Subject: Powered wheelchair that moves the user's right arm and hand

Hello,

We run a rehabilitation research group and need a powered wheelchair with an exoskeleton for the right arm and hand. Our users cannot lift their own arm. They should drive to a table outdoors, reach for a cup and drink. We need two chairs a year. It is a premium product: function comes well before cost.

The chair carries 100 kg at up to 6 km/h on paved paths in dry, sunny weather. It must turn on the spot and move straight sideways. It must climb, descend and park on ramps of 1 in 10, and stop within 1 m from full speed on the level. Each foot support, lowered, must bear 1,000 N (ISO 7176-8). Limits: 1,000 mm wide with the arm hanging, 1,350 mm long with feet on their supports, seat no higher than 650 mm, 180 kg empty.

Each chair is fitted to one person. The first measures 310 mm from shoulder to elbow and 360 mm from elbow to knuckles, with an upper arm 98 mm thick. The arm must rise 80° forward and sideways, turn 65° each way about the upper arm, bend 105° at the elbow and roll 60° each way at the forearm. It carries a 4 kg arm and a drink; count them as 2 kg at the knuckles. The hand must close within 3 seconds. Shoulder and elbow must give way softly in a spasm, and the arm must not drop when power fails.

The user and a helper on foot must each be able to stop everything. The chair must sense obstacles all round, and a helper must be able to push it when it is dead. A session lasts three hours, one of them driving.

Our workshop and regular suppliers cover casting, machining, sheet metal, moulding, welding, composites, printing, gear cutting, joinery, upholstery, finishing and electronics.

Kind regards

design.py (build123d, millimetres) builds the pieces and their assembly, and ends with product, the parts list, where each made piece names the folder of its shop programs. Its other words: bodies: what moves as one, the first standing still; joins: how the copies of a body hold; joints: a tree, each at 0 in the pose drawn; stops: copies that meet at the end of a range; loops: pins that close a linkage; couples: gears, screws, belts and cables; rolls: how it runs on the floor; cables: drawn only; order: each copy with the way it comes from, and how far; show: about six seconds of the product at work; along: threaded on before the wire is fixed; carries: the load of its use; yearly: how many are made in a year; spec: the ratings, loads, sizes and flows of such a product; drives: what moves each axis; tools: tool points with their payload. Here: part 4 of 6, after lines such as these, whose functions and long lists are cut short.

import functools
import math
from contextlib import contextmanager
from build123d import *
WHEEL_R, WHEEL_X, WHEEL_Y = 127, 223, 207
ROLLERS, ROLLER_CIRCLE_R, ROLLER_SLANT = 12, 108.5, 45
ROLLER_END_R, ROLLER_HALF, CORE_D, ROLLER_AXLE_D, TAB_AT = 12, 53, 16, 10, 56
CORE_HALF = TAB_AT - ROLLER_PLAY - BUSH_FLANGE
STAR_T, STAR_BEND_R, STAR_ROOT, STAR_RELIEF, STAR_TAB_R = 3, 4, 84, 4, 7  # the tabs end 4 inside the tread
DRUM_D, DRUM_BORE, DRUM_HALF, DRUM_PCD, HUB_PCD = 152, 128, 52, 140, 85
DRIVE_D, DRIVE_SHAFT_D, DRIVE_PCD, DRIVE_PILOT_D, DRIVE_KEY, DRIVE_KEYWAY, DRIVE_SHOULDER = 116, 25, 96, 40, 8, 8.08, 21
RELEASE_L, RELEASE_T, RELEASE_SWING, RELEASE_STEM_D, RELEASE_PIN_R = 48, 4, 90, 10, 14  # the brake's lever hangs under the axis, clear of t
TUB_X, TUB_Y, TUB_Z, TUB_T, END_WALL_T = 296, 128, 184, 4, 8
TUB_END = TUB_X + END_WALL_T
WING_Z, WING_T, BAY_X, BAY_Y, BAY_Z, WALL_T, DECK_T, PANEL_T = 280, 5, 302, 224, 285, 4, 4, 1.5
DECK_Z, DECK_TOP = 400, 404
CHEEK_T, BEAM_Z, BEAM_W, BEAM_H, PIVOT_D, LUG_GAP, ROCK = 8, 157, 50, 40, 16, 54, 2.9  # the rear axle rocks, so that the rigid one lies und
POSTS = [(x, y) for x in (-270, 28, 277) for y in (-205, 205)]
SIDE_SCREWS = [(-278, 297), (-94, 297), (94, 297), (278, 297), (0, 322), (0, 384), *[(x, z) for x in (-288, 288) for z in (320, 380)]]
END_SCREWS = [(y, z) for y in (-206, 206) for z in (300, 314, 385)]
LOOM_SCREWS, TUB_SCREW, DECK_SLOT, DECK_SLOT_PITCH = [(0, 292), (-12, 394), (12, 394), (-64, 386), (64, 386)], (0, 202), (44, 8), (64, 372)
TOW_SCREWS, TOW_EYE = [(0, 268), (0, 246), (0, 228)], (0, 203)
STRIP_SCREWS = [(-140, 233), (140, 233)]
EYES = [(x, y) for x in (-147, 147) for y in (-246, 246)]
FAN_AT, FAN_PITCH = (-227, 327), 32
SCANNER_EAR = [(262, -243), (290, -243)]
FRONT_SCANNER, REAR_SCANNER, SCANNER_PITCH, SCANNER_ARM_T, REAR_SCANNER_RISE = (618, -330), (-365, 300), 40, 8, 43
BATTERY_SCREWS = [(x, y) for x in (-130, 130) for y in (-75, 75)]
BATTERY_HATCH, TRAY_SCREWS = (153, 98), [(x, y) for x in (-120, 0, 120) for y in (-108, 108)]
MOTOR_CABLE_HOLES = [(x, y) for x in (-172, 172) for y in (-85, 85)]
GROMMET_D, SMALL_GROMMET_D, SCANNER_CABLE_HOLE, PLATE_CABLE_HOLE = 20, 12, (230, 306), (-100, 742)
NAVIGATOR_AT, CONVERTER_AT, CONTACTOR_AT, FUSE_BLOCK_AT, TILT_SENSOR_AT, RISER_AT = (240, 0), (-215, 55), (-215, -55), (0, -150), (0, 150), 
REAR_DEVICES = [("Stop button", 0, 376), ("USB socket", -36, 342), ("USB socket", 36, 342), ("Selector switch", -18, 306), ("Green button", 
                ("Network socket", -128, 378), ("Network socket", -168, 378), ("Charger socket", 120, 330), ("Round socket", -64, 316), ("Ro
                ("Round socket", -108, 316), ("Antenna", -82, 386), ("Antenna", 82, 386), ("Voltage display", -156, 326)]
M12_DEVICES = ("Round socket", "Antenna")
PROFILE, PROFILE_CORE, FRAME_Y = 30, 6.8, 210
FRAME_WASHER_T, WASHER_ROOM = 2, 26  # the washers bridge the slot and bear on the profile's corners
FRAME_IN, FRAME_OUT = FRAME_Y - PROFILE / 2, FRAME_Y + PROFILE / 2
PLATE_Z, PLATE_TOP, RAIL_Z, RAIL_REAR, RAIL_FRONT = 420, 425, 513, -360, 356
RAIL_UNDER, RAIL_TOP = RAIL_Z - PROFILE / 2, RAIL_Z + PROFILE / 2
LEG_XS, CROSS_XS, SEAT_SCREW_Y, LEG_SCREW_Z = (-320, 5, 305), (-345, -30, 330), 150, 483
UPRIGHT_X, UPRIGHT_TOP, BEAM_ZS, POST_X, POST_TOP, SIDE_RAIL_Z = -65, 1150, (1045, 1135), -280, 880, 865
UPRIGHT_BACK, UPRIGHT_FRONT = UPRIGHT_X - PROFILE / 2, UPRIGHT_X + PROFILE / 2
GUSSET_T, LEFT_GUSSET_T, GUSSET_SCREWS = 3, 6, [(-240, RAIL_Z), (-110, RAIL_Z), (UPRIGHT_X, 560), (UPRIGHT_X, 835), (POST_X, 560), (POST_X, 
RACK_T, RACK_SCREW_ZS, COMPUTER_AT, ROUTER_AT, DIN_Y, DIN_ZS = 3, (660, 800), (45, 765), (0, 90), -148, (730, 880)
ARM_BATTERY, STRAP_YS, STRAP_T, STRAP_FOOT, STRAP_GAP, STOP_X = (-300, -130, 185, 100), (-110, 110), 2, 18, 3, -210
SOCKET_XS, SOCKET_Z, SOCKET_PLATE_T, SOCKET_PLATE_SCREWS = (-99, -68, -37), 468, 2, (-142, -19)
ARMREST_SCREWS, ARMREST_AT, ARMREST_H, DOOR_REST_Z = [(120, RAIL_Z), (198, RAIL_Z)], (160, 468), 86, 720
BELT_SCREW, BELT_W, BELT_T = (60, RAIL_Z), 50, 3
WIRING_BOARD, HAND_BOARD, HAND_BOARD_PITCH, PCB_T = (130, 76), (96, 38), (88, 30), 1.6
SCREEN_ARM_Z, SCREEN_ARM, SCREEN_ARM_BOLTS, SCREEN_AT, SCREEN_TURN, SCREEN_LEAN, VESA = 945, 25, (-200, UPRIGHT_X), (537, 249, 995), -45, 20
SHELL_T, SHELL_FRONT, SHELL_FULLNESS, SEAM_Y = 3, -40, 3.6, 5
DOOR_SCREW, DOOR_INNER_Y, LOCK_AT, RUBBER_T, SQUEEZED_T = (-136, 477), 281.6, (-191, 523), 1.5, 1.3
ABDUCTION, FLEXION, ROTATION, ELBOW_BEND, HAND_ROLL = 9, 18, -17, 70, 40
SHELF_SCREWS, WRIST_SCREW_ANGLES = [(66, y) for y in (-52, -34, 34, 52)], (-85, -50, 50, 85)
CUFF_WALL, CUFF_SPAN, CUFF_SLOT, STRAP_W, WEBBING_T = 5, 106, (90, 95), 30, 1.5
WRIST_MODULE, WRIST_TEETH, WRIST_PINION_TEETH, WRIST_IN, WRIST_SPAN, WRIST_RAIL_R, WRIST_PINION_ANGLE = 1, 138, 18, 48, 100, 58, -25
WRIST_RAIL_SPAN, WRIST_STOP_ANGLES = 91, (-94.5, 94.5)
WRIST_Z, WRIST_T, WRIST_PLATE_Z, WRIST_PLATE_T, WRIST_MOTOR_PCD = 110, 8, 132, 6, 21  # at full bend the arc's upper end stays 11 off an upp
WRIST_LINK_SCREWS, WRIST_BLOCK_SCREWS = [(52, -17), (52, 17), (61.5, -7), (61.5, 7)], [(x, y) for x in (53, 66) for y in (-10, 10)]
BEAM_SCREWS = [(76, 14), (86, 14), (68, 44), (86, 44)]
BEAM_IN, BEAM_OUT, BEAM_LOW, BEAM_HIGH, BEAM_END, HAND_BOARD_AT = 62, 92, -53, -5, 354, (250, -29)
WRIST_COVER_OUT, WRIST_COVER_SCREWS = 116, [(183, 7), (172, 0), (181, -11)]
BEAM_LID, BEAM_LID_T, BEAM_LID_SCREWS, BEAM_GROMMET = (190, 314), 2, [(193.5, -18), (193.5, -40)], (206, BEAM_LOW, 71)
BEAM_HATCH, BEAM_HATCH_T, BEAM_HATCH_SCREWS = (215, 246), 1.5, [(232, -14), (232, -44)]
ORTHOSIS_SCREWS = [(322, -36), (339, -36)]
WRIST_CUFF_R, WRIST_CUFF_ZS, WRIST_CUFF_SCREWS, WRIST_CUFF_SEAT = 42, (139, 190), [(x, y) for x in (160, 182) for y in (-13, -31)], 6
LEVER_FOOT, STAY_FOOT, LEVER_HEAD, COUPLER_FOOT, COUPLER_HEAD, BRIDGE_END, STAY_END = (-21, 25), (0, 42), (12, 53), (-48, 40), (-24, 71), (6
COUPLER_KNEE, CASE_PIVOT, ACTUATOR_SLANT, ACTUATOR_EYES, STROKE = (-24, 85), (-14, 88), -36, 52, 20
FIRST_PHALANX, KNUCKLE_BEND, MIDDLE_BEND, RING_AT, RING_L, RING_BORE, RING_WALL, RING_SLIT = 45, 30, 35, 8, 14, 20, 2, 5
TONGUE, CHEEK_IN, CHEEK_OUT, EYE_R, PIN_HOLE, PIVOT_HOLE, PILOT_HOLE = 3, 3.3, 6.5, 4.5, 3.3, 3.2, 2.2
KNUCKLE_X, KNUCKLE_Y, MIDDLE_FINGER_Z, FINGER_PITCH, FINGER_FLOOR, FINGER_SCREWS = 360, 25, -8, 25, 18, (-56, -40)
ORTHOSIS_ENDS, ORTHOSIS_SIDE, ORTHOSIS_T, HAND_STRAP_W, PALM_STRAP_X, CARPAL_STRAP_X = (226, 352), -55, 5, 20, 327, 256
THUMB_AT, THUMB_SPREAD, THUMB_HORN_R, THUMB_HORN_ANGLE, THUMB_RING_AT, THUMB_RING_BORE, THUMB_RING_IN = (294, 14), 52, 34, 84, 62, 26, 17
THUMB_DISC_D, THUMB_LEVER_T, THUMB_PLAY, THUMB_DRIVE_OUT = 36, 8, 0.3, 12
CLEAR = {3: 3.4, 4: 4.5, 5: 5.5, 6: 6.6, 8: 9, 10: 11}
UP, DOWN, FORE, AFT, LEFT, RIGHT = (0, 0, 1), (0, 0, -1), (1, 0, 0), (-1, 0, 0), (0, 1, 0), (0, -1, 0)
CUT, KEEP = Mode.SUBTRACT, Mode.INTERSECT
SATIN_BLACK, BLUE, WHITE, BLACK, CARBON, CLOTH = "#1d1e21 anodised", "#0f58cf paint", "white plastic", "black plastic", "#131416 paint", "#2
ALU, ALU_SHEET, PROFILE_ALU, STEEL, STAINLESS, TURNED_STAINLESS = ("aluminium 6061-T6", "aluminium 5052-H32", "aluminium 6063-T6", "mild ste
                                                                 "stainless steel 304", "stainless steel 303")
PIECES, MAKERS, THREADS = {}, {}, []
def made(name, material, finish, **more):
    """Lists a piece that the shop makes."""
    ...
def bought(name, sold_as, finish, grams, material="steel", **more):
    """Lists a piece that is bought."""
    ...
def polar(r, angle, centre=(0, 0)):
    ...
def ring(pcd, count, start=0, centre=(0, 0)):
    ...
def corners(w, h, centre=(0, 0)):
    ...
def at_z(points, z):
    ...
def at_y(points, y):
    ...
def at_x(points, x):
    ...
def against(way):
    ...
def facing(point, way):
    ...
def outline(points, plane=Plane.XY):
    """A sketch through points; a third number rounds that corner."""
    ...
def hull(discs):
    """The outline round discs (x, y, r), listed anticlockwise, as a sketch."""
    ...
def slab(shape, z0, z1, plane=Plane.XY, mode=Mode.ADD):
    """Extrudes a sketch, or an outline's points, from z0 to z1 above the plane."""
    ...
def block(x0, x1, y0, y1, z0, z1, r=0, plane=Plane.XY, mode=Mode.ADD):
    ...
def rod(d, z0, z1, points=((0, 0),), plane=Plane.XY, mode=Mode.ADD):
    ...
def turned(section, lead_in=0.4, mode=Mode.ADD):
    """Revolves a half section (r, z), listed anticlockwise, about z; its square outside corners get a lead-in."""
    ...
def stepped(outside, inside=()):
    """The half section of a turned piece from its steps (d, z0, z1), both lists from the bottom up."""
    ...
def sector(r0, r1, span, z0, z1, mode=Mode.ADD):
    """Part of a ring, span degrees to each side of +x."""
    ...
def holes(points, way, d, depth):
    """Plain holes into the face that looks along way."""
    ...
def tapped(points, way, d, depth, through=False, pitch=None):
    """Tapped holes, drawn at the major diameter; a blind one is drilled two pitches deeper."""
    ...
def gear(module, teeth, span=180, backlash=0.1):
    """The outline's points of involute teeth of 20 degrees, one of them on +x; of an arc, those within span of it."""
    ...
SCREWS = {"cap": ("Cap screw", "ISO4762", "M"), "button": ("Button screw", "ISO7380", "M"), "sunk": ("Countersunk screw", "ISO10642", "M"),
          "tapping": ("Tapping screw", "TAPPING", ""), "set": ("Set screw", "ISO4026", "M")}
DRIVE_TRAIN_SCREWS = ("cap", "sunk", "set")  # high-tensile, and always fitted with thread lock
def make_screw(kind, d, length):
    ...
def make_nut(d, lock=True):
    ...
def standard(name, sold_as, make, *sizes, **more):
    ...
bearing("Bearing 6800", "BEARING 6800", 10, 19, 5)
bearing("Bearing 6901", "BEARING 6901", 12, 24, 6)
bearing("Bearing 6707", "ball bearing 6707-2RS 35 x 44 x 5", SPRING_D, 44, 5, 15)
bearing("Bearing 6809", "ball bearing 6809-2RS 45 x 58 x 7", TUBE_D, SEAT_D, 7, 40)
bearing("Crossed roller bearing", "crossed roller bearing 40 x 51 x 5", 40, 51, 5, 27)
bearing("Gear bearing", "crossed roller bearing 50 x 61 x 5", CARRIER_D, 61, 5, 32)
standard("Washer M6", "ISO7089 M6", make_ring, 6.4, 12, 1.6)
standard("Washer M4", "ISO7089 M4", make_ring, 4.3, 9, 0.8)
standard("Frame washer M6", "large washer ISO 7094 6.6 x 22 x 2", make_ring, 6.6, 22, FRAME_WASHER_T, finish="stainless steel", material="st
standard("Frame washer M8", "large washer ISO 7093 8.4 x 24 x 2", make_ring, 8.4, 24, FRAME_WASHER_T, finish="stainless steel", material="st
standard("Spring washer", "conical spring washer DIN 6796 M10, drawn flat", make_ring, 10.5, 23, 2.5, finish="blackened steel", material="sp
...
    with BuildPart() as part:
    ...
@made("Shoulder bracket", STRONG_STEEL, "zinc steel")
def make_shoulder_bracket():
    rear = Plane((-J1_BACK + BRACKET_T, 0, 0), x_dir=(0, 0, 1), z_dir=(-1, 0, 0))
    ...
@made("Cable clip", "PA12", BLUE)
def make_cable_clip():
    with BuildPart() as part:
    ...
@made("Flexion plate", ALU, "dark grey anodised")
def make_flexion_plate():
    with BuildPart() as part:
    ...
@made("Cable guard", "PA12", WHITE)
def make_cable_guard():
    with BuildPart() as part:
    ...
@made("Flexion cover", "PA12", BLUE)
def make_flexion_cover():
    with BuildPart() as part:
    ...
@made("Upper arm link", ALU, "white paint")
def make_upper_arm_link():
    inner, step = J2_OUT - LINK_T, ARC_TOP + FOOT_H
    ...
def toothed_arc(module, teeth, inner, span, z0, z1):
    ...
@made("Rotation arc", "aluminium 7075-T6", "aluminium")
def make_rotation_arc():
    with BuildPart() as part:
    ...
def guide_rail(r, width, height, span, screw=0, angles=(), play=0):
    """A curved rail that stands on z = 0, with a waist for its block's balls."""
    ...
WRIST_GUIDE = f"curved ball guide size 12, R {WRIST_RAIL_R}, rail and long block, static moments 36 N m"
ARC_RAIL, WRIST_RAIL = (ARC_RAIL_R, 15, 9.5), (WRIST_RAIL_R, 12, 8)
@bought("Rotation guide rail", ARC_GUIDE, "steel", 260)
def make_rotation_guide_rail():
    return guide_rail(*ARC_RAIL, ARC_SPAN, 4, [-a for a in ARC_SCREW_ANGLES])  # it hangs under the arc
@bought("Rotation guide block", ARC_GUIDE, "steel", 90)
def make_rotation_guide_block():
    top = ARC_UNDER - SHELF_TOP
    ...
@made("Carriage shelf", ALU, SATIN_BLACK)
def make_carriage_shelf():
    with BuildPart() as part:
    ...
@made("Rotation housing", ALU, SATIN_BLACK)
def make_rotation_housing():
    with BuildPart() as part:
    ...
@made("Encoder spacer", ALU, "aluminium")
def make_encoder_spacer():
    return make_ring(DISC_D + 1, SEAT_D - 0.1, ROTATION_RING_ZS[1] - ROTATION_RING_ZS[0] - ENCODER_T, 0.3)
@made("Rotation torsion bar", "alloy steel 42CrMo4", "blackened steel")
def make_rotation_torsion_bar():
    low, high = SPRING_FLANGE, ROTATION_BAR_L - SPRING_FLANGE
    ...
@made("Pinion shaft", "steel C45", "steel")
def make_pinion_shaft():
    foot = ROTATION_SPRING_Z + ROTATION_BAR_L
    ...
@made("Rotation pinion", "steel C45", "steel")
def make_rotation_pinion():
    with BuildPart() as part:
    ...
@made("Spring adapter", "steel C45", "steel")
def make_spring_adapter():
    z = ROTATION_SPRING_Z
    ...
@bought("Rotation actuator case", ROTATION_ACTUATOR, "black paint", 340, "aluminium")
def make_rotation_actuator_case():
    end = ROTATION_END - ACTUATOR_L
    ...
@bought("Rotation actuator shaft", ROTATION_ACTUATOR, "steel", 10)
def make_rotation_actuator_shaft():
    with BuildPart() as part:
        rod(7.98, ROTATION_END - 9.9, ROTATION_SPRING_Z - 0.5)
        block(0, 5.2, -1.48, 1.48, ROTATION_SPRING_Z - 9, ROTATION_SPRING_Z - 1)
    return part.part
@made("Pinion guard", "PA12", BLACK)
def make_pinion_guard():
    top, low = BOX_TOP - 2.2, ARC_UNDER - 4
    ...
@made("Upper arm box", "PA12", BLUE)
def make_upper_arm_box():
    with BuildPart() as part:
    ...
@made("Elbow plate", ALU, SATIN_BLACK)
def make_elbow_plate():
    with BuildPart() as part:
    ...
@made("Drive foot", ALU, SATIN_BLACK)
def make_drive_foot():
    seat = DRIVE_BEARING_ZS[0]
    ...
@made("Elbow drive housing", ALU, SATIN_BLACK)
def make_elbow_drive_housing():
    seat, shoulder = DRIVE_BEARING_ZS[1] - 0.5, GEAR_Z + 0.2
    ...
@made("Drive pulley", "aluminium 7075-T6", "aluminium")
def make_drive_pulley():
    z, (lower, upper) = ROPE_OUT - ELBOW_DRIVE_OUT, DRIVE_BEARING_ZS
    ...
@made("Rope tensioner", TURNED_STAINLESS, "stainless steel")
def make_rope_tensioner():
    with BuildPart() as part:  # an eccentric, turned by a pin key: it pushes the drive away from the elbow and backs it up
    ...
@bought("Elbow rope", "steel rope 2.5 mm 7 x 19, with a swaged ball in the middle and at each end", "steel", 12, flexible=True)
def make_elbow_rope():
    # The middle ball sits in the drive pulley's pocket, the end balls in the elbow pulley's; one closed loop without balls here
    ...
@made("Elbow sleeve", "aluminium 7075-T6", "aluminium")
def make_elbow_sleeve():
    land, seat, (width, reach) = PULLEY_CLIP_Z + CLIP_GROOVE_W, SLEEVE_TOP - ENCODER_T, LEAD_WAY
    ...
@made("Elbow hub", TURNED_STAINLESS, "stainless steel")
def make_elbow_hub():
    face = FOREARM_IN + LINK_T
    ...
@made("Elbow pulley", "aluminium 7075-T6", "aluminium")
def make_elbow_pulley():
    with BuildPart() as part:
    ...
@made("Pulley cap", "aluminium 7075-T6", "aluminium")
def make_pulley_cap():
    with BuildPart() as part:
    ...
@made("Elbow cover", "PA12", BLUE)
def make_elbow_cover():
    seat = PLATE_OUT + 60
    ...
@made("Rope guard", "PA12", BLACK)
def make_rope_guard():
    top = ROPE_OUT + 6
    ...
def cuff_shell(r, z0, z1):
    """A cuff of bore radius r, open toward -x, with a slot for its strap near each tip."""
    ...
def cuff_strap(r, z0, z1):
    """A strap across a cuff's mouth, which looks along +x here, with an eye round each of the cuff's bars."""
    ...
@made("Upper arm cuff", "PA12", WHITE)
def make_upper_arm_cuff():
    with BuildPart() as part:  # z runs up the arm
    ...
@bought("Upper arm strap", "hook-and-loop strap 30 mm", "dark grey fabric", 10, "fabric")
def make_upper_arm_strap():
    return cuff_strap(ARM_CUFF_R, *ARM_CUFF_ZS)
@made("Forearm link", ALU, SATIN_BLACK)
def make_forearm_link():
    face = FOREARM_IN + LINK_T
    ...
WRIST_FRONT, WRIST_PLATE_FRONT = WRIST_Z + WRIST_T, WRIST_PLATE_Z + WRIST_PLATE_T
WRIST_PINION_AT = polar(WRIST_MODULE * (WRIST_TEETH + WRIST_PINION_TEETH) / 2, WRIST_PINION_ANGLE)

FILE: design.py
@made("Wrist arc", "aluminium 7075-T6", "aluminium")
def make_wrist_arc():
    with BuildPart() as part:
        add(toothed_arc(WRIST_MODULE, WRIST_TEETH, WRIST_IN, WRIST_SPAN, WRIST_Z, WRIST_FRONT))
        with Locations(*at_z(WRIST_LINK_SCREWS, WRIST_FRONT)):
            CounterSinkHole(CLEAR[4] / 2, 4.6, counter_sink_angle=90)
        holes([(*polar(WRIST_RAIL_R, a), WRIST_FRONT) for a in WRIST_SCREW_ANGLES], UP, CLEAR[3], WRIST_T)
        holes([(*polar(WRIST_RAIL_R, a), WRIST_FRONT) for a in WRIST_STOP_ANGLES], UP, 5.98, WRIST_T)
    return part.part


@bought("Wrist guide rail", WRIST_GUIDE, "steel", 115)
def make_wrist_guide_rail():
    return guide_rail(*WRIST_RAIL, WRIST_RAIL_SPAN, 3, WRIST_SCREW_ANGLES)


@bought("Wrist guide block", WRIST_GUIDE, "steel", 55)
def make_wrist_guide_block():
    top = WRIST_PLATE_Z - WRIST_FRONT
    with BuildPart() as part:
        sector(WRIST_IN, 70, 20, 2, top)
        add(guide_rail(*WRIST_RAIL, 30, play=0.04), mode=CUT)
        tapped(at_z(WRIST_BLOCK_SCREWS, top), UP, 3, 4.1)
    return part.part


@made("Wrist carriage", ALU, "aluminium")
def make_wrist_carriage():
    with BuildPart() as part:
        slab([(WRIST_IN, -22, 4), (54, -49, 10), (86, -49, 12), (93, -10, 10), (93, 53, 3), (60, 53, 3), (WRIST_IN, 20, 4)], WRIST_PLATE_Z, WRIST_PLATE_FRONT)
        rod(13, WRIST_PLATE_Z, WRIST_PLATE_FRONT, [WRIST_PINION_AT], mode=CUT)
        with Locations(*at_z(WRIST_BLOCK_SCREWS, WRIST_PLATE_FRONT)):
            CounterSinkHole(3.2 / 2, 3.45, counter_sink_angle=90)
        holes(at_z(ring(WRIST_MOTOR_PCD, 3, 60, WRIST_PINION_AT), WRIST_PLATE_FRONT), UP, CLEAR[3], WRIST_PLATE_T)
        holes(at_z(BEAM_SCREWS, WRIST_PLATE_FRONT), UP, CLEAR[4], WRIST_PLATE_T)
    return part.part


WRIST_MOTOR = "gear motor 24 V 20 W, 26 mm, planetary gearbox 111:1, multi-turn absolute encoder, keyed plug"


@bought("Wrist motor case", WRIST_MOTOR, "steel", 150)
def make_wrist_motor_case():
    with BuildPart() as part:
        turned(stepped([(12.96, -2, 0), (26, 0, 38), (22, 38, 70)]))
        rod(6.04, -2, 14, mode=CUT)
        tapped(at_z(ring(WRIST_MOTOR_PCD, 3, 60), 0), DOWN, 3, 5.5)
    return part.part


@bought("Wrist motor shaft", WRIST_MOTOR, "steel", 9)
def make_wrist_motor_shaft():
    with BuildPart() as part:
        rod(5.98, -26, 13.9)
        block(2.5, 4, -3, 3, -26, -4, mode=CUT)
    return part.part


@made("Wrist pinion", "brass C360", "brass")
def make_wrist_pinion():
    with BuildPart() as part:
        slab(gear(WRIST_MODULE, WRIST_PINION_TEETH), 0, WRIST_T)
        rod(14, WRIST_T, 16)
        rod(6, 0, 16, mode=CUT)
        tapped([(7, 0, 12)], FORE, 3, 5, True)
    return part.part


@made("Hand beam", "PA12", WHITE)
def make_hand_beam():
    with BuildPart() as part:
        block(WRIST_PLATE_FRONT, BEAM_END, BEAM_LOW, BEAM_HIGH, BEAM_IN, BEAM_OUT)
        chamfer(part.edges().group_by(Axis.X)[-1] + part.edges().filter_by(Axis.X).group_by(Axis.Z)[-1], 3)
        block(197, 306, BEAM_LOW + 3, BEAM_HIGH - 3, BEAM_IN, BEAM_OUT - 3, 3, mode=CUT)
        rod(5, BEAM_OUT - 6.5, BEAM_OUT - 3, BEAM_HATCH_SCREWS)
        block(*BEAM_HATCH, BEAM_LOW, BEAM_HIGH, BEAM_OUT - BEAM_HATCH_T, BEAM_OUT, mode=CUT)
        block(BEAM_HATCH[0] + 5, BEAM_HATCH[1] - 5, -38, -20, BEAM_OUT - 3, BEAM_OUT, 2, mode=CUT)
        holes(at_z(BEAM_HATCH_SCREWS, BEAM_OUT), UP, 1.7, 6.5)
        block(168, 189, -17, 12, BEAM_OUT - 8, WRIST_COVER_OUT - 2.5, 4)
        rod(7, BEAM_OUT - 7, BEAM_OUT - 3, corners(*HAND_BOARD_PITCH, HAND_BOARD_AT))
        holes(at_z(corners(*HAND_BOARD_PITCH, HAND_BOARD_AT), BEAM_OUT - 7), DOWN, 1.7, 5.6)
        holes(at_z(WRIST_COVER_SCREWS, WRIST_COVER_OUT), UP, PILOT_HOLE, 14)
        holes([(WRIST_PLATE_FRONT, -down, out) for out, down in BEAM_SCREWS], AFT, 3.2, 15)
        holes(at_z(ORTHOSIS_SCREWS, BEAM_OUT), UP, CLEAR[4], BEAM_OUT - BEAM_IN)
        holes(at_z(ORTHOSIS_SCREWS, BEAM_OUT), UP, 8.6, 4)
        holes(at_z(WRIST_CUFF_SCREWS, BEAM_IN), DOWN, 3.2, 15)
        holes([BEAM_GROMMET], RIGHT, SMALL_GROMMET_D, 4)
        block(216, 284, BEAM_HIGH - 4, BEAM_HIGH, BEAM_IN, BEAM_IN + 10, mode=CUT)
        block(*BEAM_LID, BEAM_LOW + 3, BEAM_HIGH - 3, BEAM_IN, BEAM_IN + BEAM_LID_T, mode=CUT)
        holes(at_z(BEAM_LID_SCREWS, BEAM_IN + BEAM_LID_T), DOWN, 1.7, 7)
    return part.part


@made("Beam hatch", "PA12", WHITE)
def make_beam_hatch():
    with BuildPart() as part:  # over a window to the back of the board, for a meter's probes
        block(BEAM_HATCH[0] + 0.3, BEAM_HATCH[1] - 0.3, BEAM_LOW + 2, BEAM_HIGH - 2, BEAM_OUT - BEAM_HATCH_T, BEAM_OUT, 1)
        holes(at_z(BEAM_HATCH_SCREWS, BEAM_OUT), UP, 2.6, BEAM_HATCH_T)
    return part.part


@made("Beam lid", "PA12", WHITE)
def make_beam_lid():
    with BuildPart() as part:  # it keeps the board from the skin; its front end lies under the orthosis
        block(BEAM_LID[0] + 0.3, BEAM_LID[1] - 0.3, BEAM_LOW + 3.3, BEAM_HIGH - 3.3, BEAM_IN, BEAM_IN + BEAM_LID_T, 1)
        holes(at_z(BEAM_LID_SCREWS, BEAM_IN), DOWN, 2.6, BEAM_LID_T)
    return part.part


def wrist_cover_body(wall):
    def section(x, top, bottom, out, upper, lower):
        w = wall
        return outline([(top - w, 52 - w), (top - w, out - 26), (upper - w / 3, out - w), (lower + w / 3, out - w), (bottom + w, out - 12 - w / 2), (bottom + w, 52 - w)], Plane.YZ.offset(x))
    with BuildPart() as part:
        loft([section(96 - wall, 59, -57, 108, 29, -39), section(112, 60, -57, 110, 28, -38), section(156, 58, -57, 110, 28, -38), section(168, 66, -62, WRIST_COVER_OUT, 15, -24),
              section(213 - wall, 65, -61, WRIST_COVER_OUT, 15, -24)], ruled=True)
    return part.part


@made("Wrist cover", "PA12", BLUE)
def make_wrist_cover():
    with BuildPart() as part:
        add(wrist_cover_body(0))
        add(wrist_cover_body(2.5), mode=CUT)
        block(205, 220, BEAM_LOW - 1, BEAM_HIGH + 1, 40, BEAM_OUT + 1, mode=CUT)
        block(194, 220, -70, BEAM_LOW, 40, 80, mode=CUT)
        holes(at_z(WRIST_COVER_SCREWS, WRIST_COVER_OUT), UP, PIN_HOLE, 3)
    return part.part


@made("Wrist cuff", "PA12", WHITE)
def make_wrist_cuff():
    with BuildPart() as part:  # z runs along the forearm
        add(cuff_shell(WRIST_CUFF_R, *WRIST_CUFF_ZS))
        slab([(46, -6), (BEAM_IN, -BEAM_HIGH), (BEAM_IN, 43, 2), (20, 43)], WRIST_CUFF_ZS[0] + 13, WRIST_CUFF_ZS[1])
        rod(2 * WRIST_CUFF_R, *WRIST_CUFF_ZS, mode=CUT)
        holes([(BEAM_IN, -up, x) for x, up in WRIST_CUFF_SCREWS], FORE, CLEAR[4], 45)
        holes([(BEAM_IN - WRIST_CUFF_SEAT, -up, x) for x, up in WRIST_CUFF_SCREWS], FORE, 8.6, 39)
    return part.part


@bought("Wrist strap", "hook-and-loop strap 30 mm", "dark grey fabric", 10, "fabric")
def make_wrist_strap():
    low = (sum(WRIST_CUFF_ZS) - STRAP_W) / 2
    with BuildPart() as part:
        add(cuff_strap(WRIST_CUFF_R, *WRIST_CUFF_ZS))
        slab([(WRIST_CUFF_R + 3, low), (WRIST_CUFF_R + 3, low + STRAP_W), (80, 146, 20), (128, 136, 14), (128, 104, 14), (72, 116, 20)], 13.5, 13.5 + WEBBING_T, Plane.YZ)
    return part.part


# ================================================================ hand; in a finger module x points to the tip, y to the hand's back, z across
HAND = Rot(HAND_ROLL, 0, 0)
FINGERS = {name: HAND * Pos(KNUCKLE_X, KNUCKLE_Y, MIDDLE_FINGER_Z + k * FINGER_PITCH) for k, name in ((-1, "index"), (0, "middle"), (1, "ring"))}
FINGER_DRIVE, ROD_PIVOT = Pos(*CASE_PIVOT) * Rot(0, 0, ACTUATOR_SLANT), polar(ACTUATOR_EYES, ACTUATOR_SLANT, CASE_PIVOT)
PHALANX = Plane(Pos(*polar(FIRST_PHALANX, -KNUCKLE_BEND)) * Rot(0, 0, -KNUCKLE_BEND - MIDDLE_BEND))  # x runs along the middle phalanx
THUMB = HAND * Pos(*THUMB_AT, ORTHOSIS_SIDE)
THUMB_LINE, THUMB_HORN = Plane.XY.rotated((0, 0, -THUMB_SPREAD)), polar(THUMB_HORN_R, THUMB_HORN_ANGLE)
THUMB_CASE_PIVOT = polar(ACTUATOR_EYES, THUMB_HORN_ANGLE + 90, THUMB_HORN)
THUMB_DRIVE = Pos(*THUMB_CASE_PIVOT, -THUMB_DRIVE_OUT) * Rot(0, 0, THUMB_HORN_ANGLE - 90)
DIGITS = (*FINGERS, "thumb")
HAND_BACK, ACROSS_THE_HAND = KNUCKLE_Y + FINGER_FLOOR, Plane(HAND * Plane.YZ.location)
PALM_LOOP = [(HAND_BACK - 8, -39, 8), (HAND_BACK - 8, 34, 8), (20, 39, 11.5), (20, -36, 11.5)]  # discs (y, z, r) round which the straps run
CARPAL_LOOP = [(HAND_BACK - 8, -34, 8), (HAND_BACK - 8, 14, 8), (4, 14, 18), (4, -20, 18)]


def hand_strap(loop, x, room=0):
    with BuildPart() as part:
        slab(hull([(y, z, r + room) for y, z, r in loop]), x - room, x + HAND_STRAP_W + room, ACROSS_THE_HAND)
        slab(hull([(y, z, r - WEBBING_T) for y, z, r in loop]), x - room, x + HAND_STRAP_W + room, ACROSS_THE_HAND, CUT)
    return part.part


@bought("Palm strap", "hook-and-loop strap 20 mm", "dark grey fabric", 6, "fabric")
def make_palm_strap():
    return hand_strap(PALM_LOOP, PALM_STRAP_X)  # through the thumb's web: it takes the fingers' push and the hand's weight


@bought("Carpal strap", "hook-and-loop strap 20 mm", "dark grey fabric", 7, "fabric")
def make_carpal_strap():
    with BuildPart() as part:
        add(hand_strap(CARPAL_LOOP, CARPAL_STRAP_X))
        slab([(-8, 26), (-68, 62), (-68, 60.2), (-9, 24.8)], CARPAL_STRAP_X, CARPAL_STRAP_X + HAND_STRAP_W, ACROSS_THE_HAND)
    return part.part


def cheeks(shape, middle=0, plane=Plane.XY):
    """The two sides of a fork."""
    slab(shape, middle + CHEEK_IN, middle + CHEEK_OUT, plane)
    slab(shape, middle - CHEEK_OUT, middle - CHEEK_IN, plane)


def pivots(*points, middle=0, plane=Plane.XY):
    rod(PIVOT_HOLE, middle - CHEEK_OUT, middle + CHEEK_OUT, points, plane, CUT)


def between(a, b):
    return (a[0] + b[0]) / 2, (a[1] + b[1]) / 2


@made("Hand orthosis", "PA12", WHITE)
def make_hand_orthosis():
    back, side, t, (rear, front), hand, thumb = HAND_BACK, ORTHOSIS_SIDE, ORTHOSIS_T, ORTHOSIS_ENDS, Plane(HAND), Plane(THUMB)
    (x, y), out = THUMB_CASE_PIVOT, -THUMB_DRIVE_OUT
    with BuildPart() as part:
        slab([(back, side, 12), (back, 47, 10), (12, 64), (9, 59), (back - t, 44, 6), (back - t, side + t, 7), (0, side + t), (0, side)], rear, front, ACROSS_THE_HAND)
        block(250, 286, back - 1, back + 17, side + 13, side + 28, 3, hand)  # a crest and two ribs stiffen the back of the hand
        block(253, 283, back + 3, back + 18, side + 15.5, side + 25.5, plane=hand, mode=CUT)
        for z in (-18, 4):
            slab(hull([(back, z, 4.5), (back + 3, z, 4.4)]), 236, 294, ACROSS_THE_HAND)
        block(THUMB_AT[0] + 22, front, -20, 32, -70, -30, plane=hand, mode=CUT)
        rod(THUMB_DISC_D, 0, 8, plane=thumb)  # the thumb lever's seat, and a fork for its actuator
        rod(CLEAR[6], 0, 8, plane=thumb, mode=CUT)
        rod(11.5, 4.5, 8, plane=thumb, mode=CUT)
        block(x - 12, x + EYE_R, 2, 16, out - CHEEK_OUT, 2, 2, thumb)
        slab([(x - 12, 10), (x + EYE_R, 10), (x + EYE_R, y + EYE_R, 4), (x - 6, y + EYE_R, 4)], out - CHEEK_OUT, out + CHEEK_OUT, thumb)
        block(x - 14, x + 6, y - 8, y + 6, out - CHEEK_IN, out + CHEEK_IN, plane=thumb, mode=CUT)
        pivots(THUMB_CASE_PIVOT, middle=out, plane=thumb)
        block(rear - 4, 296, -20, 60, 18, 80, 8, hand, CUT)
        slab([(-44, BEAM_IN - 12), (-26, BEAM_IN - 12), (-6, BEAM_IN - 3), (-6, BEAM_IN), (-44, BEAM_IN)], 310, 346, Plane.YZ)
        block(rear - 4, front + 4, BEAM_LOW - 10, BEAM_HIGH + 0.5, BEAM_IN, BEAM_OUT, mode=CUT)
        holes(at_z(ORTHOSIS_SCREWS, BEAM_IN), UP, 3.2, 12)
        for loop, at in ((PALM_LOOP, PALM_STRAP_X), (CARPAL_LOOP, CARPAL_STRAP_X)):  # each strap lies in a groove across the back, and goes down through its slots
            add(hand_strap(loop, at, 0.8), mode=CUT)
        for finger in FINGERS.values():
            holes([(finger * Pos(at, FINGER_FLOOR, 0)).position for at in FINGER_SCREWS], hand.y_dir, PIN_HOLE, t)
            holes([(finger * Pos(at, FINGER_FLOOR - t / 2, 0)).position for at in FINGER_SCREWS], hand.y_dir, 6.2, t / 2)
    return part.part


@made("Finger base", "PA12", WHITE)
def make_finger_base():
    with BuildPart() as part:
        block(FINGER_SCREWS[0] - 6, FINGER_SCREWS[1] + 6, FINGER_FLOOR, FINGER_FLOOR + 13, -CHEEK_OUT, CHEEK_OUT, 1)
        slab(hull([(*LEVER_FOOT, 5), (*COUPLER_FOOT, 5), (-55, FINGER_FLOOR + 7, 5)]), -TONGUE, TONGUE)
        pivots(LEVER_FOOT, COUPLER_FOOT)
        holes([(x, FINGER_FLOOR, 0) for x in FINGER_SCREWS], RIGHT, PILOT_HOLE, 12)
    return part.part


@made("Finger lever", "PA12", WHITE)
def make_finger_lever():
    with BuildPart() as part:
        cheeks(hull([(*LEVER_FOOT, EYE_R), (*STAY_FOOT, 5.5), (*LEVER_HEAD, EYE_R)]))
        rod(8.5, -CHEEK_IN, CHEEK_IN, [between(LEVER_FOOT, STAY_FOOT)])
        pivots(LEVER_FOOT, STAY_FOOT, LEVER_HEAD)
    return part.part


@made("Finger coupler", "PA12", WHITE)
def make_finger_coupler():
    with BuildPart() as part:
        cheeks(hull([(*COUPLER_FOOT, EYE_R), (*COUPLER_HEAD, 5.5)]))
        cheeks(hull([(*COUPLER_HEAD, 5.5), (*COUPLER_KNEE, 5)]))  # it bends round the actuator's corner
        cheeks(hull([(*COUPLER_KNEE, 5), (*CASE_PIVOT, 4)]))
        rod(9, -CHEEK_IN, CHEEK_IN, [between(COUPLER_FOOT, COUPLER_HEAD)])
        pivots(COUPLER_FOOT, COUPLER_HEAD, CASE_PIVOT)
    return part.part


@made("Finger bridge", "PA12", WHITE)
def make_finger_bridge():
    root = between(LEVER_HEAD, BRIDGE_END)
    with BuildPart() as part:
        slab(hull([(*COUPLER_HEAD, EYE_R), (*LEVER_HEAD, 5)]), -TONGUE, TONGUE)
        slab(hull([(*LEVER_HEAD, 5), (*BRIDGE_END, EYE_R), (31, 46, 5)]), -TONGUE, TONGUE)
        slab(hull([(*ROD_PIVOT, EYE_R), (26, 44, 4), (root[0] + 1, root[1] + 3, 4)]), -CHEEK_OUT, CHEEK_OUT)  # a fork for the actuator's rod
        slab(hull([(*ROD_PIVOT, 5.5), (ROD_PIVOT[0] - 10, ROD_PIVOT[1] + 10, 6)]), -CHEEK_IN, CHEEK_IN, mode=CUT)
        rod(3, -TONGUE, TONGUE, [(45, 25), (52, 17)], mode=CUT)
        pivots(COUPLER_HEAD, LEVER_HEAD, BRIDGE_END, ROD_PIVOT)
    return part.part


@made("Finger stay", "PA12", WHITE)
def make_finger_stay():
    with BuildPart() as part:
        slab(hull([(*STAY_FOOT, 4), (*STAY_END, 4)]), -TONGUE, TONGUE)
        pivots(STAY_FOOT, STAY_END)
    return part.part


RING_SEAT = RING_BORE / 2 + RING_WALL + 1


@made("Finger tip link", "PA12", WHITE)
def make_finger_tip_link():
    toe = PHALANX.from_local_coords((RING_AT + RING_L - 2, RING_SEAT + 4))
    with BuildPart() as part:
        cheeks(hull([(*STAY_END, EYE_R), (toe.X, toe.Y, 3.5), (66, -12, 5), (*BRIDGE_END, EYE_R)]))
        block(RING_AT - 2, RING_AT + RING_L + 2, RING_SEAT, RING_SEAT + 7, -CHEEK_OUT, CHEEK_OUT, 1, PHALANX)
        rod(3, -CHEEK_OUT, CHEEK_OUT, [(60, -8), (65, -15), (58, -16)], mode=CUT)
        pivots(STAY_END, BRIDGE_END)
    return part.part


def slit_rings(bore, start, places, plane):
    """Rings along the plane's x, slit toward its -y so that they spring over a joint."""
    along = Plane(plane.location * Plane.YZ.location)
    rod(bore + 2 * RING_WALL, start, start + RING_L, [(0, z) for z in places], along)
    rod(bore, start, start + RING_L, [(0, z) for z in places], along, CUT)
    for z in places:
        block(start, start + RING_L, -bore, 0, z - RING_SLIT / 2, z + RING_SLIT / 2, plane=plane, mode=CUT)


def finger_rings(places):
    with BuildPart() as part:
        block(RING_AT, RING_AT + RING_L, RING_SEAT - 4, RING_SEAT, -CHEEK_OUT, CHEEK_OUT, plane=PHALANX)
        slit_rings(RING_BORE, RING_AT, places, PHALANX)
    return part.part


@made("Finger ring", "PA12", "#e85fb0 plastic")
def make_finger_ring():
    return finger_rings([0])


@made("Double finger ring", "PA12", "#e85fb0 plastic")
def make_double_finger_ring():
    return finger_rings([0, RING_BORE + RING_WALL])


@made("Thumb lever", "PA12", WHITE)
def make_thumb_lever():
    face, out, (x, y) = -THUMB_PLAY, -THUMB_DRIVE_OUT, THUMB_HORN
    with BuildPart() as part:  # its broad hub runs on the orthosis and takes the ring's offset
        rod(THUMB_DISC_D, face - THUMB_LEVER_T, face)
        slab(hull([(0, 0, 12), (THUMB_RING_AT + RING_L - 6, 0, 8)]), face - THUMB_LEVER_T, face, THUMB_LINE)
        slab(hull([(0, 0, 10), (0.5 * x, 0.5 * y, 8)]), face - THUMB_LEVER_T, face)
        slab(hull([(0.56 * x, 0.56 * y, 7), (x, y, EYE_R)]), out - CHEEK_OUT, out + CHEEK_OUT)
        block(x - 20, x + 20, y - 7, y + 10, out - CHEEK_IN, out + CHEEK_IN, mode=CUT)
        rod(9.3, face - THUMB_LEVER_T, face, mode=CUT)
        pivots(THUMB_HORN, middle=out)
    return part.part


@made("Thumb ring", "PA12", "#e85fb0 plastic")
def make_thumb_ring():
    line = Plane(THUMB_LINE.location * Pos(0, 0, THUMB_RING_IN) * Rot(-90, 0, 0))
    with BuildPart() as part:  # for a thumb of 22 to 26; its slit looks away from the lever
        block(THUMB_RING_AT, THUMB_RING_AT + RING_L, -7, 7, -THUMB_PLAY, 5, plane=THUMB_LINE)
        slit_rings(THUMB_RING_BORE, THUMB_RING_AT, [0], line)
    return part.part


FINGER_ACTUATOR = "miniature lead screw actuator 6 V 45 N, stroke 20, with potentiometer"


@bought("Finger actuator case", FINGER_ACTUATOR, "#2c2f35 plastic", 13, "PA6")
def make_finger_actuator_case():
    with BuildPart() as part:  # from its rear eye
        block(5.5, 37, -5.5, 16, -7.5, 7.5, 1.5)
        slab(hull([(0, 0, 3.5), (6, 0, 3.5)]), -TONGUE, TONGUE)
        pivots((0, 0))
        block(7, 37, -3.1, 3.1, -TONGUE - 0.1, TONGUE + 0.1, mode=CUT)
    return part.part


@bought("Finger actuator rod", FINGER_ACTUATOR, "dark grey plastic", 2, "PA6")
def make_finger_actuator_rod():
    with BuildPart() as part:
        block(7 + STROKE / 2, ACTUATOR_EYES, -3, 3, -TONGUE, TONGUE)
        rod(6, -TONGUE, TONGUE, [(ACTUATOR_EYES, 0)])
        pivots((ACTUATOR_EYES, 0))
    return part.part

# ================================================================ assembly: where each copy lies, what it moves with, and the order
PLACES = {name: [] for name in PIECES}
BODIES, ORDER, JOINS, JOINTS, STOPS, LOOPS, COUPLES, DRIVES = {"chassis": []}, [], [], [], [], [], [], []
BENCH = {"frame": Location(), "body": "chassis", "steps": ORDER}


@contextmanager
def working(**change):
    """Sets the frame in which places are given, the body that takes the copies, or both."""
    before = dict(BENCH)
    BENCH.update(change)
    yield
    BENCH.update(before)


def point_of(point, frame=None):
    return [round(v, 4) for v in ((frame or BENCH["frame"]) * Pos(*point)).position]


def way_of(way, frame=None):
    return [round(b - a, 6) for a, b in zip((frame or BENCH["frame"]).position, ((frame or BENCH["frame"]) * Pos(*way)).position)]


def copy_of(name, place=Location(), body=None):
    PLACES.setdefault(name, []).append(BENCH["frame"] * place)
    BODIES.setdefault(body or BENCH["body"], []).append(copy := f"{name}-{len(PLACES[name])}")
    return copy


def step(copies, way=UP, travel=60, **how):
    BENCH["steps"].append({"put": copies, **(how or {"from": way_of(way), "travel": travel})})
    return copies[0] if len(copies) == 1 else copies


def put(name, places=Location(), way=UP, travel=60, body=None, **how):
    """Places one copy or several, as the next step."""
    return step([copy_of(name, place, body) for place in (places if isinstance(places, list) else [places])], way, travel, **how)


def put_unit(fixed, moving, body, place=Location(), turn=Location(), way=UP, travel=60):
    """Places the two parts of a bought unit; the second goes with the body."""
    return step([copy_of(fixed, place), copy_of(moving, place * turn, body)], way, travel)


def put_bearing(name, z, inner, outer, way=UP, travel=60):
    return step([copy_of(f"{name} inner ring", Pos(0, 0, z), inner), copy_of(f"{name} outer ring", Pos(0, 0, z), outer)], way, travel)


@contextmanager
def group(name, way=UP, travel=100, **how):
    """Builds a group aside, then puts it in."""
    steps = []
    with working(steps=steps):
        yield
    BENCH["steps"].append({"group": name, "steps": steps})
    step([f"@{name}"], way, travel, **how)


def screws(kind, d, length, points, way, body=None, travel=0, locked=False, patched=False, finish=None, **how):
    """Screws whose heads look along way. Those that touch ABS, which liquid thread lock cracks, or that are slackened in use are bought with a nylon patch."""
    title, norm, letter = SCREWS[kind]
    name = f"{title} {letter}{d}x{length}" + ", thread lock" * (locked or kind in DRIVE_TRAIN_SCREWS) + ", nylon patch" * patched + ", black" * bool(finish)
    standard(name, f"{norm} {letter}{d}x{length}", make_screw, kind, d, length, finish=finish or ("blackened steel" if kind in DRIVE_TRAIN_SCREWS else "stainless steel"))
    return put(name, [facing(p, way) for p in points], way, travel or length + 2, body, **how)


def frame_screws(kind, d, length, points, way, **how):
    """Screws through a profile, each on a washer that bridges the slot."""
    put("Frame washer M8" if d == 8 else "Frame washer M6", [facing(p, way) for p in points], way, 6, **how)
    screws(kind, d, length, [Vector(p) + Vector(way) * FRAME_WASHER_T for p in points], way, locked=kind == "button", **how)


def nuts(d, points, way, travel=0):
    return put(standard(f"Lock nut M{d}", f"ISO10511 M{d}", make_nut, d), [facing(p, way) for p in points], way, travel or 2.5 * d)


def slot_nuts(points, way, along, travel):
    """Slides nuts into the slot of the face that looks along way."""
    put("Slot nut", [Plane(p, x_dir=along, z_dir=way).location for p in points], along, travel)


def join(how, copy, *others):
    JOINS.extend([copy, other, how] for other in others)
    return copy


def joint(name, on, moves, at=(0, 0, 0), axis=UP, kind="hinge", **more):
    JOINTS.append({"name": name, "type": kind, "on": on, "moves": moves, "at": point_of(at), "axis": way_of(axis), **more})


def drive(name, by, rated, peak, speed, brake=False):
    DRIVES.append({"joint": name, "by": by, "rated": rated, "peak": peak, "speed": speed, "brake": brake})


HALF_TURN, FLIP, SIDE_VIEW, END_VIEW = Rot(0, 0, 180), Rot(180, 0, 0), Plane.XZ.location, Plane.YZ.location
SIDES = (("right", -1), ("left", 1))


# ---------------------------------------------------------------- base
def build_chassis():
    wing = put("Wing plate", Pos(0, 0, WING_Z))
    tub = join("weld", put("Chassis tub", way=DOWN), wing)
    for turn in (Location(), HALF_TURN):
        with working(frame=turn):
            join("weld", put("Tub end wall", Pos(TUB_X, 0, 0) * END_VIEW, FORE, 20), tub, wing)
            join("weld", put("Bay wall"), wing)
    for turn, side in ((Location(), -1), (HALF_TURN, 1)):
        join("weld", put("Front drive cheek", Pos(WHEEL_X, side * TUB_Y, WHEEL_R) * turn * SIDE_VIEW, DOWN, 150), tub)
    for x in (-WHEEL_X + LUG_GAP / 2, -WHEEL_X - LUG_GAP / 2 - CHEEK_T):
        join("weld", put("Axle lug", Pos(x, 0, BEAM_Z) * END_VIEW, DOWN), tub)
    join("press", tub, *put("Large grommet", [Pos(*p, TUB_Z) * FLIP for p in MOTOR_CABLE_HOLES], DOWN, 10))
    with group("battery tray", DOWN, 165):  # on the floor, it slides out between the front wheels
        put("Battery tray", Pos(0, 0, TUB_Z - TUB_T))
        put("Base battery", Pos(0, 0, TUB_Z), UP, 20)
        screws("button", 6, 12, at_z(BATTERY_SCREWS, TUB_Z - TUB_T), DOWN, patched=True)
    screws("button", 6, 10, at_z(TRAY_SCREWS, TUB_Z - TUB_T), DOWN, locked=True)
    put("Deck post", [Pos(x, y, BAY_Z) for x, y in POSTS])
    screws("button", 8, 20, at_z(POSTS, WING_Z), DOWN, locked=True)

    with working(body="rear axle"), group("rear axle", DOWN):
        beam = put("Axle beam", Pos(-WHEEL_X, 0, BEAM_Z) * SIDE_VIEW)
        for turn, side in ((Location(), -1), (HALF_TURN, 1)):
            cheek = join("weld", put("Rear drive cheek", Pos(-WHEEL_X, side * TUB_Y, WHEEL_R) * turn * SIDE_VIEW, (0, side, 0), 20), beam)
            STOPS.append({"joint": "rear axle", "at": side * ROCK, "between": [cheek, tub]})
        join("press", put("Axle bush", facing((-WHEEL_X, 0, BEAM_Z), FORE), FORE), beam)
    put("Axle pin", facing((-WHEEL_X - LUG_GAP / 2 - CHEEK_T, 0, BEAM_Z), AFT), AFT, 95)
    nuts(12, [(-WHEEL_X + LUG_GAP / 2 + CHEEK_T, 0, BEAM_Z)], FORE)
    joint("rear axle", "chassis", "rear axle", (-WHEEL_X, 0, BEAM_Z), FORE, range=[-ROCK, ROCK], holds_by="load")

    for turn in (Location(), HALF_TURN):
        with working(frame=turn):
            put("Tow plate", Pos(TUB_END, 0, 0) * END_VIEW, FORE, 20)
            screws("button", 6, 12, at_x(TOW_SCREWS, TUB_END + TUB_T), FORE, locked=True)
            put("Eye bolt", Pos(TUB_END + TUB_T, *TOW_EYE) * END_VIEW, FORE, 20)
            put("Rub strip", Pos(0, -TUB_Y, 0) * SIDE_VIEW, RIGHT, 20)
            screws("button", 4, 6, at_y(STRIP_SCREWS, -TUB_Y - PANEL_T) + at_y([TUB_SCREW], -TUB_Y), RIGHT, locked=True)


def build_bay():
    put("Eye bolt", [Pos(x, y, BAY_Z) for x, y in EYES], UP, 20)
    put("Nut M8, thread lock", [Pos(x, y, WING_Z) * FLIP for x, y in EYES], DOWN, 10)
    for name, at, pitch in BAY_BOXES:
        put(name, Pos(*at, BAY_Z), UP, 120)
    screws("button", 4, 6, at_z([p for _, at, pitch in BAY_BOXES for p in lugs(at, pitch)], BAY_Z + 2), UP, locked=True)
    for name, turn in (("Right side panel", Location()), ("Left side panel", HALF_TURN)):
        with working(frame=turn * Pos(0, -BAY_Y, 0) * SIDE_VIEW):
            panel = put(name, way=(0, 1, 0), travel=130)
            join("press", put("Small grommet", Pos(*SCANNER_CABLE_HOLE, PANEL_T), UP, 10), panel)
            screws("button", 4, 6, at_z(SIDE_SCREWS, PANEL_T), UP, locked=True)
    with working(frame=Pos(0, -BAY_Y, 0) * SIDE_VIEW):
        put("Fan", Pos(*FAN_AT, -WALL_T), (0, 1, 0), 100)
        put("Fan guard", Pos(*FAN_AT, PANEL_T), UP, 10)
        screws("button", 3, 18, at_z(corners(FAN_PITCH, FAN_PITCH, FAN_AT), PANEL_T + 3), UP)
    with working(frame=Pos(BAY_X, 0, 0) * END_VIEW):
        put("Front panel", travel=10)
        screws("button", 4, 6, at_z(END_SCREWS, PANEL_T), UP, locked=True)
    with working(frame=HALF_TURN * Pos(BAY_X, 0, 0) * END_VIEW):
        with group("rear panel", UP, 50):
            put("Rear panel")
            screws("button", 4, 8, at_z(LOOM_SCREWS, PANEL_T), UP)  # the panel's leads are tied to these
            nuts(4, at_z(LOOM_SCREWS, 0), DOWN)
            step([copy_of(name, Pos(y, z, PANEL_T)) for name, y, z in REAR_DEVICES], UP, 40)
            step([copy_of("Panel nut M12" if name in M12_DEVICES else "Panel nut M22", Pos(y, z, 0) * FLIP) for name, y, z in REAR_DEVICES], DOWN, 40)
        screws("button", 4, 6, at_z(END_SCREWS, PANEL_T), UP, locked=True)

    rear_ear, rear_z = [against(p) for p in SCANNER_EAR], BAY_Z + REAR_SCANNER_RISE
    put("Scanner spacer", [Pos(x, y, BAY_Z) for x, y in rear_ear])
    for end, z, at, ear, length in (("Front", BAY_Z, FRONT_SCANNER, SCANNER_EAR, 22), ("Rear", rear_z, REAR_SCANNER, rear_ear, 65)):
        with group(f"{end.lower()} scanner", UP, 30):
            put("Laser scanner", Pos(*at, z - 2))
            put("Scanner hood", Pos(*at, z))
            put(f"{end} scanner arm", Pos(0, 0, z))
            screws("button", 3, 14, at_z(lugs(at, SCANNER_PITCH), z + SCANNER_ARM_T), UP)
        screws("button", 6, length, at_z(ear, z + SCANNER_ARM_T), UP)
        nuts(6, at_z(ear, WING_Z), DOWN, 12)
    join("press", put("Deck", Pos(0, 0, DECK_Z)), put("Large grommet", Pos(*RISER_AT, DECK_TOP), UP, 10))
    put("Seat spacer", [Pos(x, y, DECK_TOP) for x, y in POSTS])


WHEELS = []


def build_wheel(name, x, side, hand, phase):
    carrier, letter = "rear axle" if x < 0 else "chassis", "A" if hand > 0 else "B"
    axle = Pos(x, side * WHEEL_Y, WHEEL_R) * (HALF_TURN if side > 0 else Location()) * SIDE_VIEW
    with working(frame=axle, body=carrier):
        release = f"{name} brake release"
        motor = put_unit("Wheel drive case", "Wheel drive shaft", name, turn=Rot(0, 0, phase), travel=150)
        screws("cap", 8, 20, at_z(ring(DRIVE_PCD, 4, 45), DRIVE_BACK - CHEEK_T), DOWN)
        lever = put("Brake release lever", way=DOWN, travel=40, body=release)  # supplied with the drive, it snaps onto the brake's cam from inboard
        joint(name, carrier, name, axis=(0, 0, side))
        drive(name, motor, 15, 45, 1350, True)
        joint(release, carrier, release, range=[0, RELEASE_SWING], holds_by=[lever, motor[0]])
        STOPS.extend({"joint": release, "at": at, "between": [lever, motor[0]]} for at in (0, RELEASE_SWING))
    with working(frame=axle * Rot(0, 0, phase), body=name):
        put("Wheel hub", travel=30)
        put("Hub washer", Pos(0, 0, 40), UP, 15)
        screws("cap", 8, 20, [(0, 0, 43)], UP)
        treads = []
        with group(name, UP, 160):
            put("Wheel drum")
            put(f"Inner star plate {letter}", FLIP, DOWN, 30)
            screws("button", 5, 12, at_z(ring(DRUM_PCD, 6, 15), -DRUM_HALF - STAR_T), DOWN, locked=True)
            put(f"Outer star plate {letter}", travel=30)
            screws("button", 5, 12, at_z(ring(DRUM_PCD, 12, 15), DRUM_HALF + STAR_T), UP, locked=True)
            for k in range(ROLLERS):
                roller = f"{name} roller {k + 1}"
                with working(frame=BENCH["frame"] * Rot(0, 0, 360 * k / ROLLERS) * Pos(ROLLER_CIRCLE_R, 0, 0) * Rot(-hand * ROLLER_SLANT, 0, 0)):
                    with group(roller, FORE, 45):
                        core, tread = put("Roller core", body=roller), put("Roller tread", travel=2 * TAB_AT, body=roller)
                        for way in (UP, DOWN):
                            join("press", put("Roller bush", facing((0, 0, way[2] * CORE_HALF), way), way, 12, roller), core)
                        put("Roller axle", travel=2 * TAB_AT)
                    treads.append(join("overmould", tread, core))
                    for way in (UP, DOWN):
                        screws("button", 5, 10, [(0, 0, way[2] * (TAB_AT + STAR_T))], way, locked=True)
                    joint(roller, name, roller)
        screws("button", 6, 16, at_z(ring(HUB_PCD, 6), DRUM_HALF + STAR_T), UP, locked=True)
    WHEELS.append([name, *treads])


# ---------------------------------------------------------------- chair
def build_seat_plate():
    with group("seat plate"):
        join("press", put("Seat plate", Pos(0, 0, PLATE_Z)), put("Large grommet", Pos(*RISER_AT, PLATE_TOP), UP, 10))
        put("Seat leg", [Pos(x, y, PLATE_TOP) for x, y in LEGS])
        screws("button", 8, 20, at_z(LEGS, PLATE_Z), DOWN, locked=True)
        for _, side in SIDES:
            heads = [(x, side * FRAME_OUT, LEG_SCREW_Z) for x in LEG_XS[1:]]
            slot_nuts(heads, (0, side, 0), UP, 30)
            screws("button", 6, 8, heads, (0, side, 0), locked=True)
    screws("button", 8, 40, at_z(POSTS, PLATE_TOP), UP)
    for name, at, pitch in SEAT_BOXES:
        put(name, Pos(*at, PLATE_TOP))
    screws("button", 4, 6, at_z([p for _, at, pitch in SEAT_BOXES for p in lugs(at, pitch)], PLATE_TOP + 2), UP, patched=True)
    for (_, side), plate, devices in zip(SIDES, ("Socket plate", "Stop panel"), (("Charge socket", "Power socket", "Signal socket"), ("Green button", "Stop button", "Signal socket"))):
        out, face = (0, side, 0), lambda x, y: Plane((x, side * y, SOCKET_Z), x_dir=(-side, 0, 0), z_dir=(0, side, 0)).location
        with group(plate.lower()):
            put(plate)
            step([copy_of(name, face(x, FRAME_OUT)) for name, x in zip(devices, SOCKET_XS)], out, 40)
            put("Panel nut M22", [face(x, FRAME_OUT - SOCKET_PLATE_T) * FLIP for x in SOCKET_XS], against(out), 40)
            spacer = put("Door spacer", facing(at_y([DOOR_SCREW], side * FRAME_OUT)[0], out), out, 10)
            screws("button", 6, 12, at_y([DOOR_SCREW], side * (FRAME_OUT - SOCKET_PLATE_T)), against(out), locked=True)
            join("glue", put("Rubber washer", facing(at_y([DOOR_SCREW], side * (DOOR_INNER_Y - SQUEEZED_T))[0], out), out, 10), spacer)
    screws("button", 5, 8, at_z(SOCKET_FEET, PLATE_TOP + SOCKET_PLATE_T), UP, travel=80, locked=True)
    battery = put("Arm battery", Pos(0, 0, PLATE_TOP), UP, 100)
    join("glue", battery, *put("Battery pad", [Pos(0, y, PLATE_TOP) for y in STRAP_YS], UP, 10))
    put("Battery strap", [Pos(0, y, PLATE_TOP) for y in STRAP_YS], UP, 110)
    put("Battery stop", [Pos(STOP_X, 0, PLATE_TOP) * turn for turn in (Location(), HALF_TURN)], UP, 110)
    screws("button", 5, 8, at_z(STRAP_SCREWS + STOP_SCREWS, PLATE_TOP + STRAP_T), UP, locked=True)


def door_frame(at, side, wall=0):
    """A door's seat, on the right or mirrored to the left."""
    seat = door_seat(at, wall)
    flip = lambda v: (v.X, -side * v.Y, v.Z)
    return Plane(flip(seat.origin), x_dir=flip(seat.x_dir), z_dir=flip(seat.z_dir)).location


def build_rails():
    with group("rails"):
        with group("rear cross rail"):
            put("Cross rail", Pos(CROSS_XS[0], 0, RAIL_Z) * SIDE_VIEW * Rot(0, 0, 90))
            for name, side in SIDES:
                with group(f"{name} lock keeper", AFT, 30):
                    keeper = put(f"{name.title()} lock keeper")
                    with working(frame=door_frame(LOCK_AT, side) * Pos(0, 0, -SHELL_T - RUBBER_T)):
                        join("press", put("Threaded insert", travel=15), keeper)
                        join("glue", put("Rubber washer", travel=10), keeper)
                frame_screws("tapping", 4.8, 45, [(CROSS_XS[0] + PROFILE / 2, side * SEAT_SCREW_Y, RAIL_Z)], FORE)
        for name, side in SIDES:
            out = (0, side, 0)
            with group(f"{name} seat rail", out, 30):
                put("Seat rail", Pos(0, side * FRAME_Y, RAIL_Z) * END_VIEW)
                slot_nuts(at_y(GUSSET_SCREWS[:2] + ARMREST_SCREWS + [BELT_SCREW], side * FRAME_OUT), out, FORE, 620)
                for piece, x in (("Upright", UPRIGHT_X), ("Rear post", POST_X)):
                    put(piece, Pos(x, side * FRAME_Y, 0), UP, 20)
                frame_screws("button", 8, 50, [(x, side * FRAME_Y, RAIL_UNDER) for x in (UPRIGHT_X, POST_X)], DOWN)
                slot_nuts(at_y(GUSSET_SCREWS[2:] + [(UPRIGHT_X, SCREEN_ARM_Z)] * (side > 0), side * FRAME_OUT), out, UP, 620)
                slot_nuts([(UPRIGHT_BACK, side * FRAME_Y, z) for z in RACK_SCREW_ZS], AFT, UP, 520)
                put(f"{name.title()} door rest", way=AFT, travel=10)
                frame_screws("tapping", 4.8, 45, [(POST_X + PROFILE / 2, side * FRAME_Y, DOOR_REST_Z)], FORE)
            if side < 0:
                put("Cross rail", [Pos(x, 0, RAIL_Z) * SIDE_VIEW for x in CROSS_XS[1:]], LEFT, 20)
            frame_screws("button", 8, 50, [(x, side * FRAME_OUT, RAIL_Z) for x in CROSS_XS], out)
    frame_screws("button", 8, 50, at_z(LEGS, RAIL_TOP), UP)


def build_rack():
    back = Plane((UPRIGHT_BACK - RACK_T, 0, 0), x_dir=RIGHT, z_dir=AFT).location
    with group("computer rack", UP, 620):
        put("Computer rack", Pos(UPRIGHT_BACK - RACK_T, 0, 0) * END_VIEW)
        with working(frame=back * Pos(-COMPUTER_AT[0], COMPUTER_AT[1], 0)):
            put("Main computer", travel=20)
            screws("button", 5, 10, at_z(corners(220, 320), -RACK_T), DOWN, patched=True)
            put("Router", Pos(*ROUTER_AT, 54) * Rot(0, 0, 90), UP, 20)
            screws("button", 4, 8, at_z(upright_lugs(ROUTER_AT, 150), 56), UP)
        with working(frame=back * Pos(-DIN_Y, 0, 0)):
            lower, upper = put("Mounting rail", [Pos(0, z, 0) for z in DIN_ZS], UP, 20)
            screws("button", 4, 12, [(dy, z, 1) for z in DIN_ZS for dy in (-25, 25)], UP)
            nuts(4, [(dy, z, -RACK_T) for z in DIN_ZS for dy in (-25, 25)], DOWN)
            for name, dy, z, rail in (("Arm contactor", -14, DIN_ZS[0], lower), ("Safety relay", 22, DIN_ZS[0], lower), ("Arm converter", 0, DIN_ZS[1], upper)):
                join("clamp", put(name, Pos(dy, z, 0), FORE, 90), rail)
    screws("button", 6, 10, [(UPRIGHT_BACK - RACK_T, y, z) for y in (-FRAME_Y, FRAME_Y) for z in RACK_SCREW_ZS], AFT, locked=True)
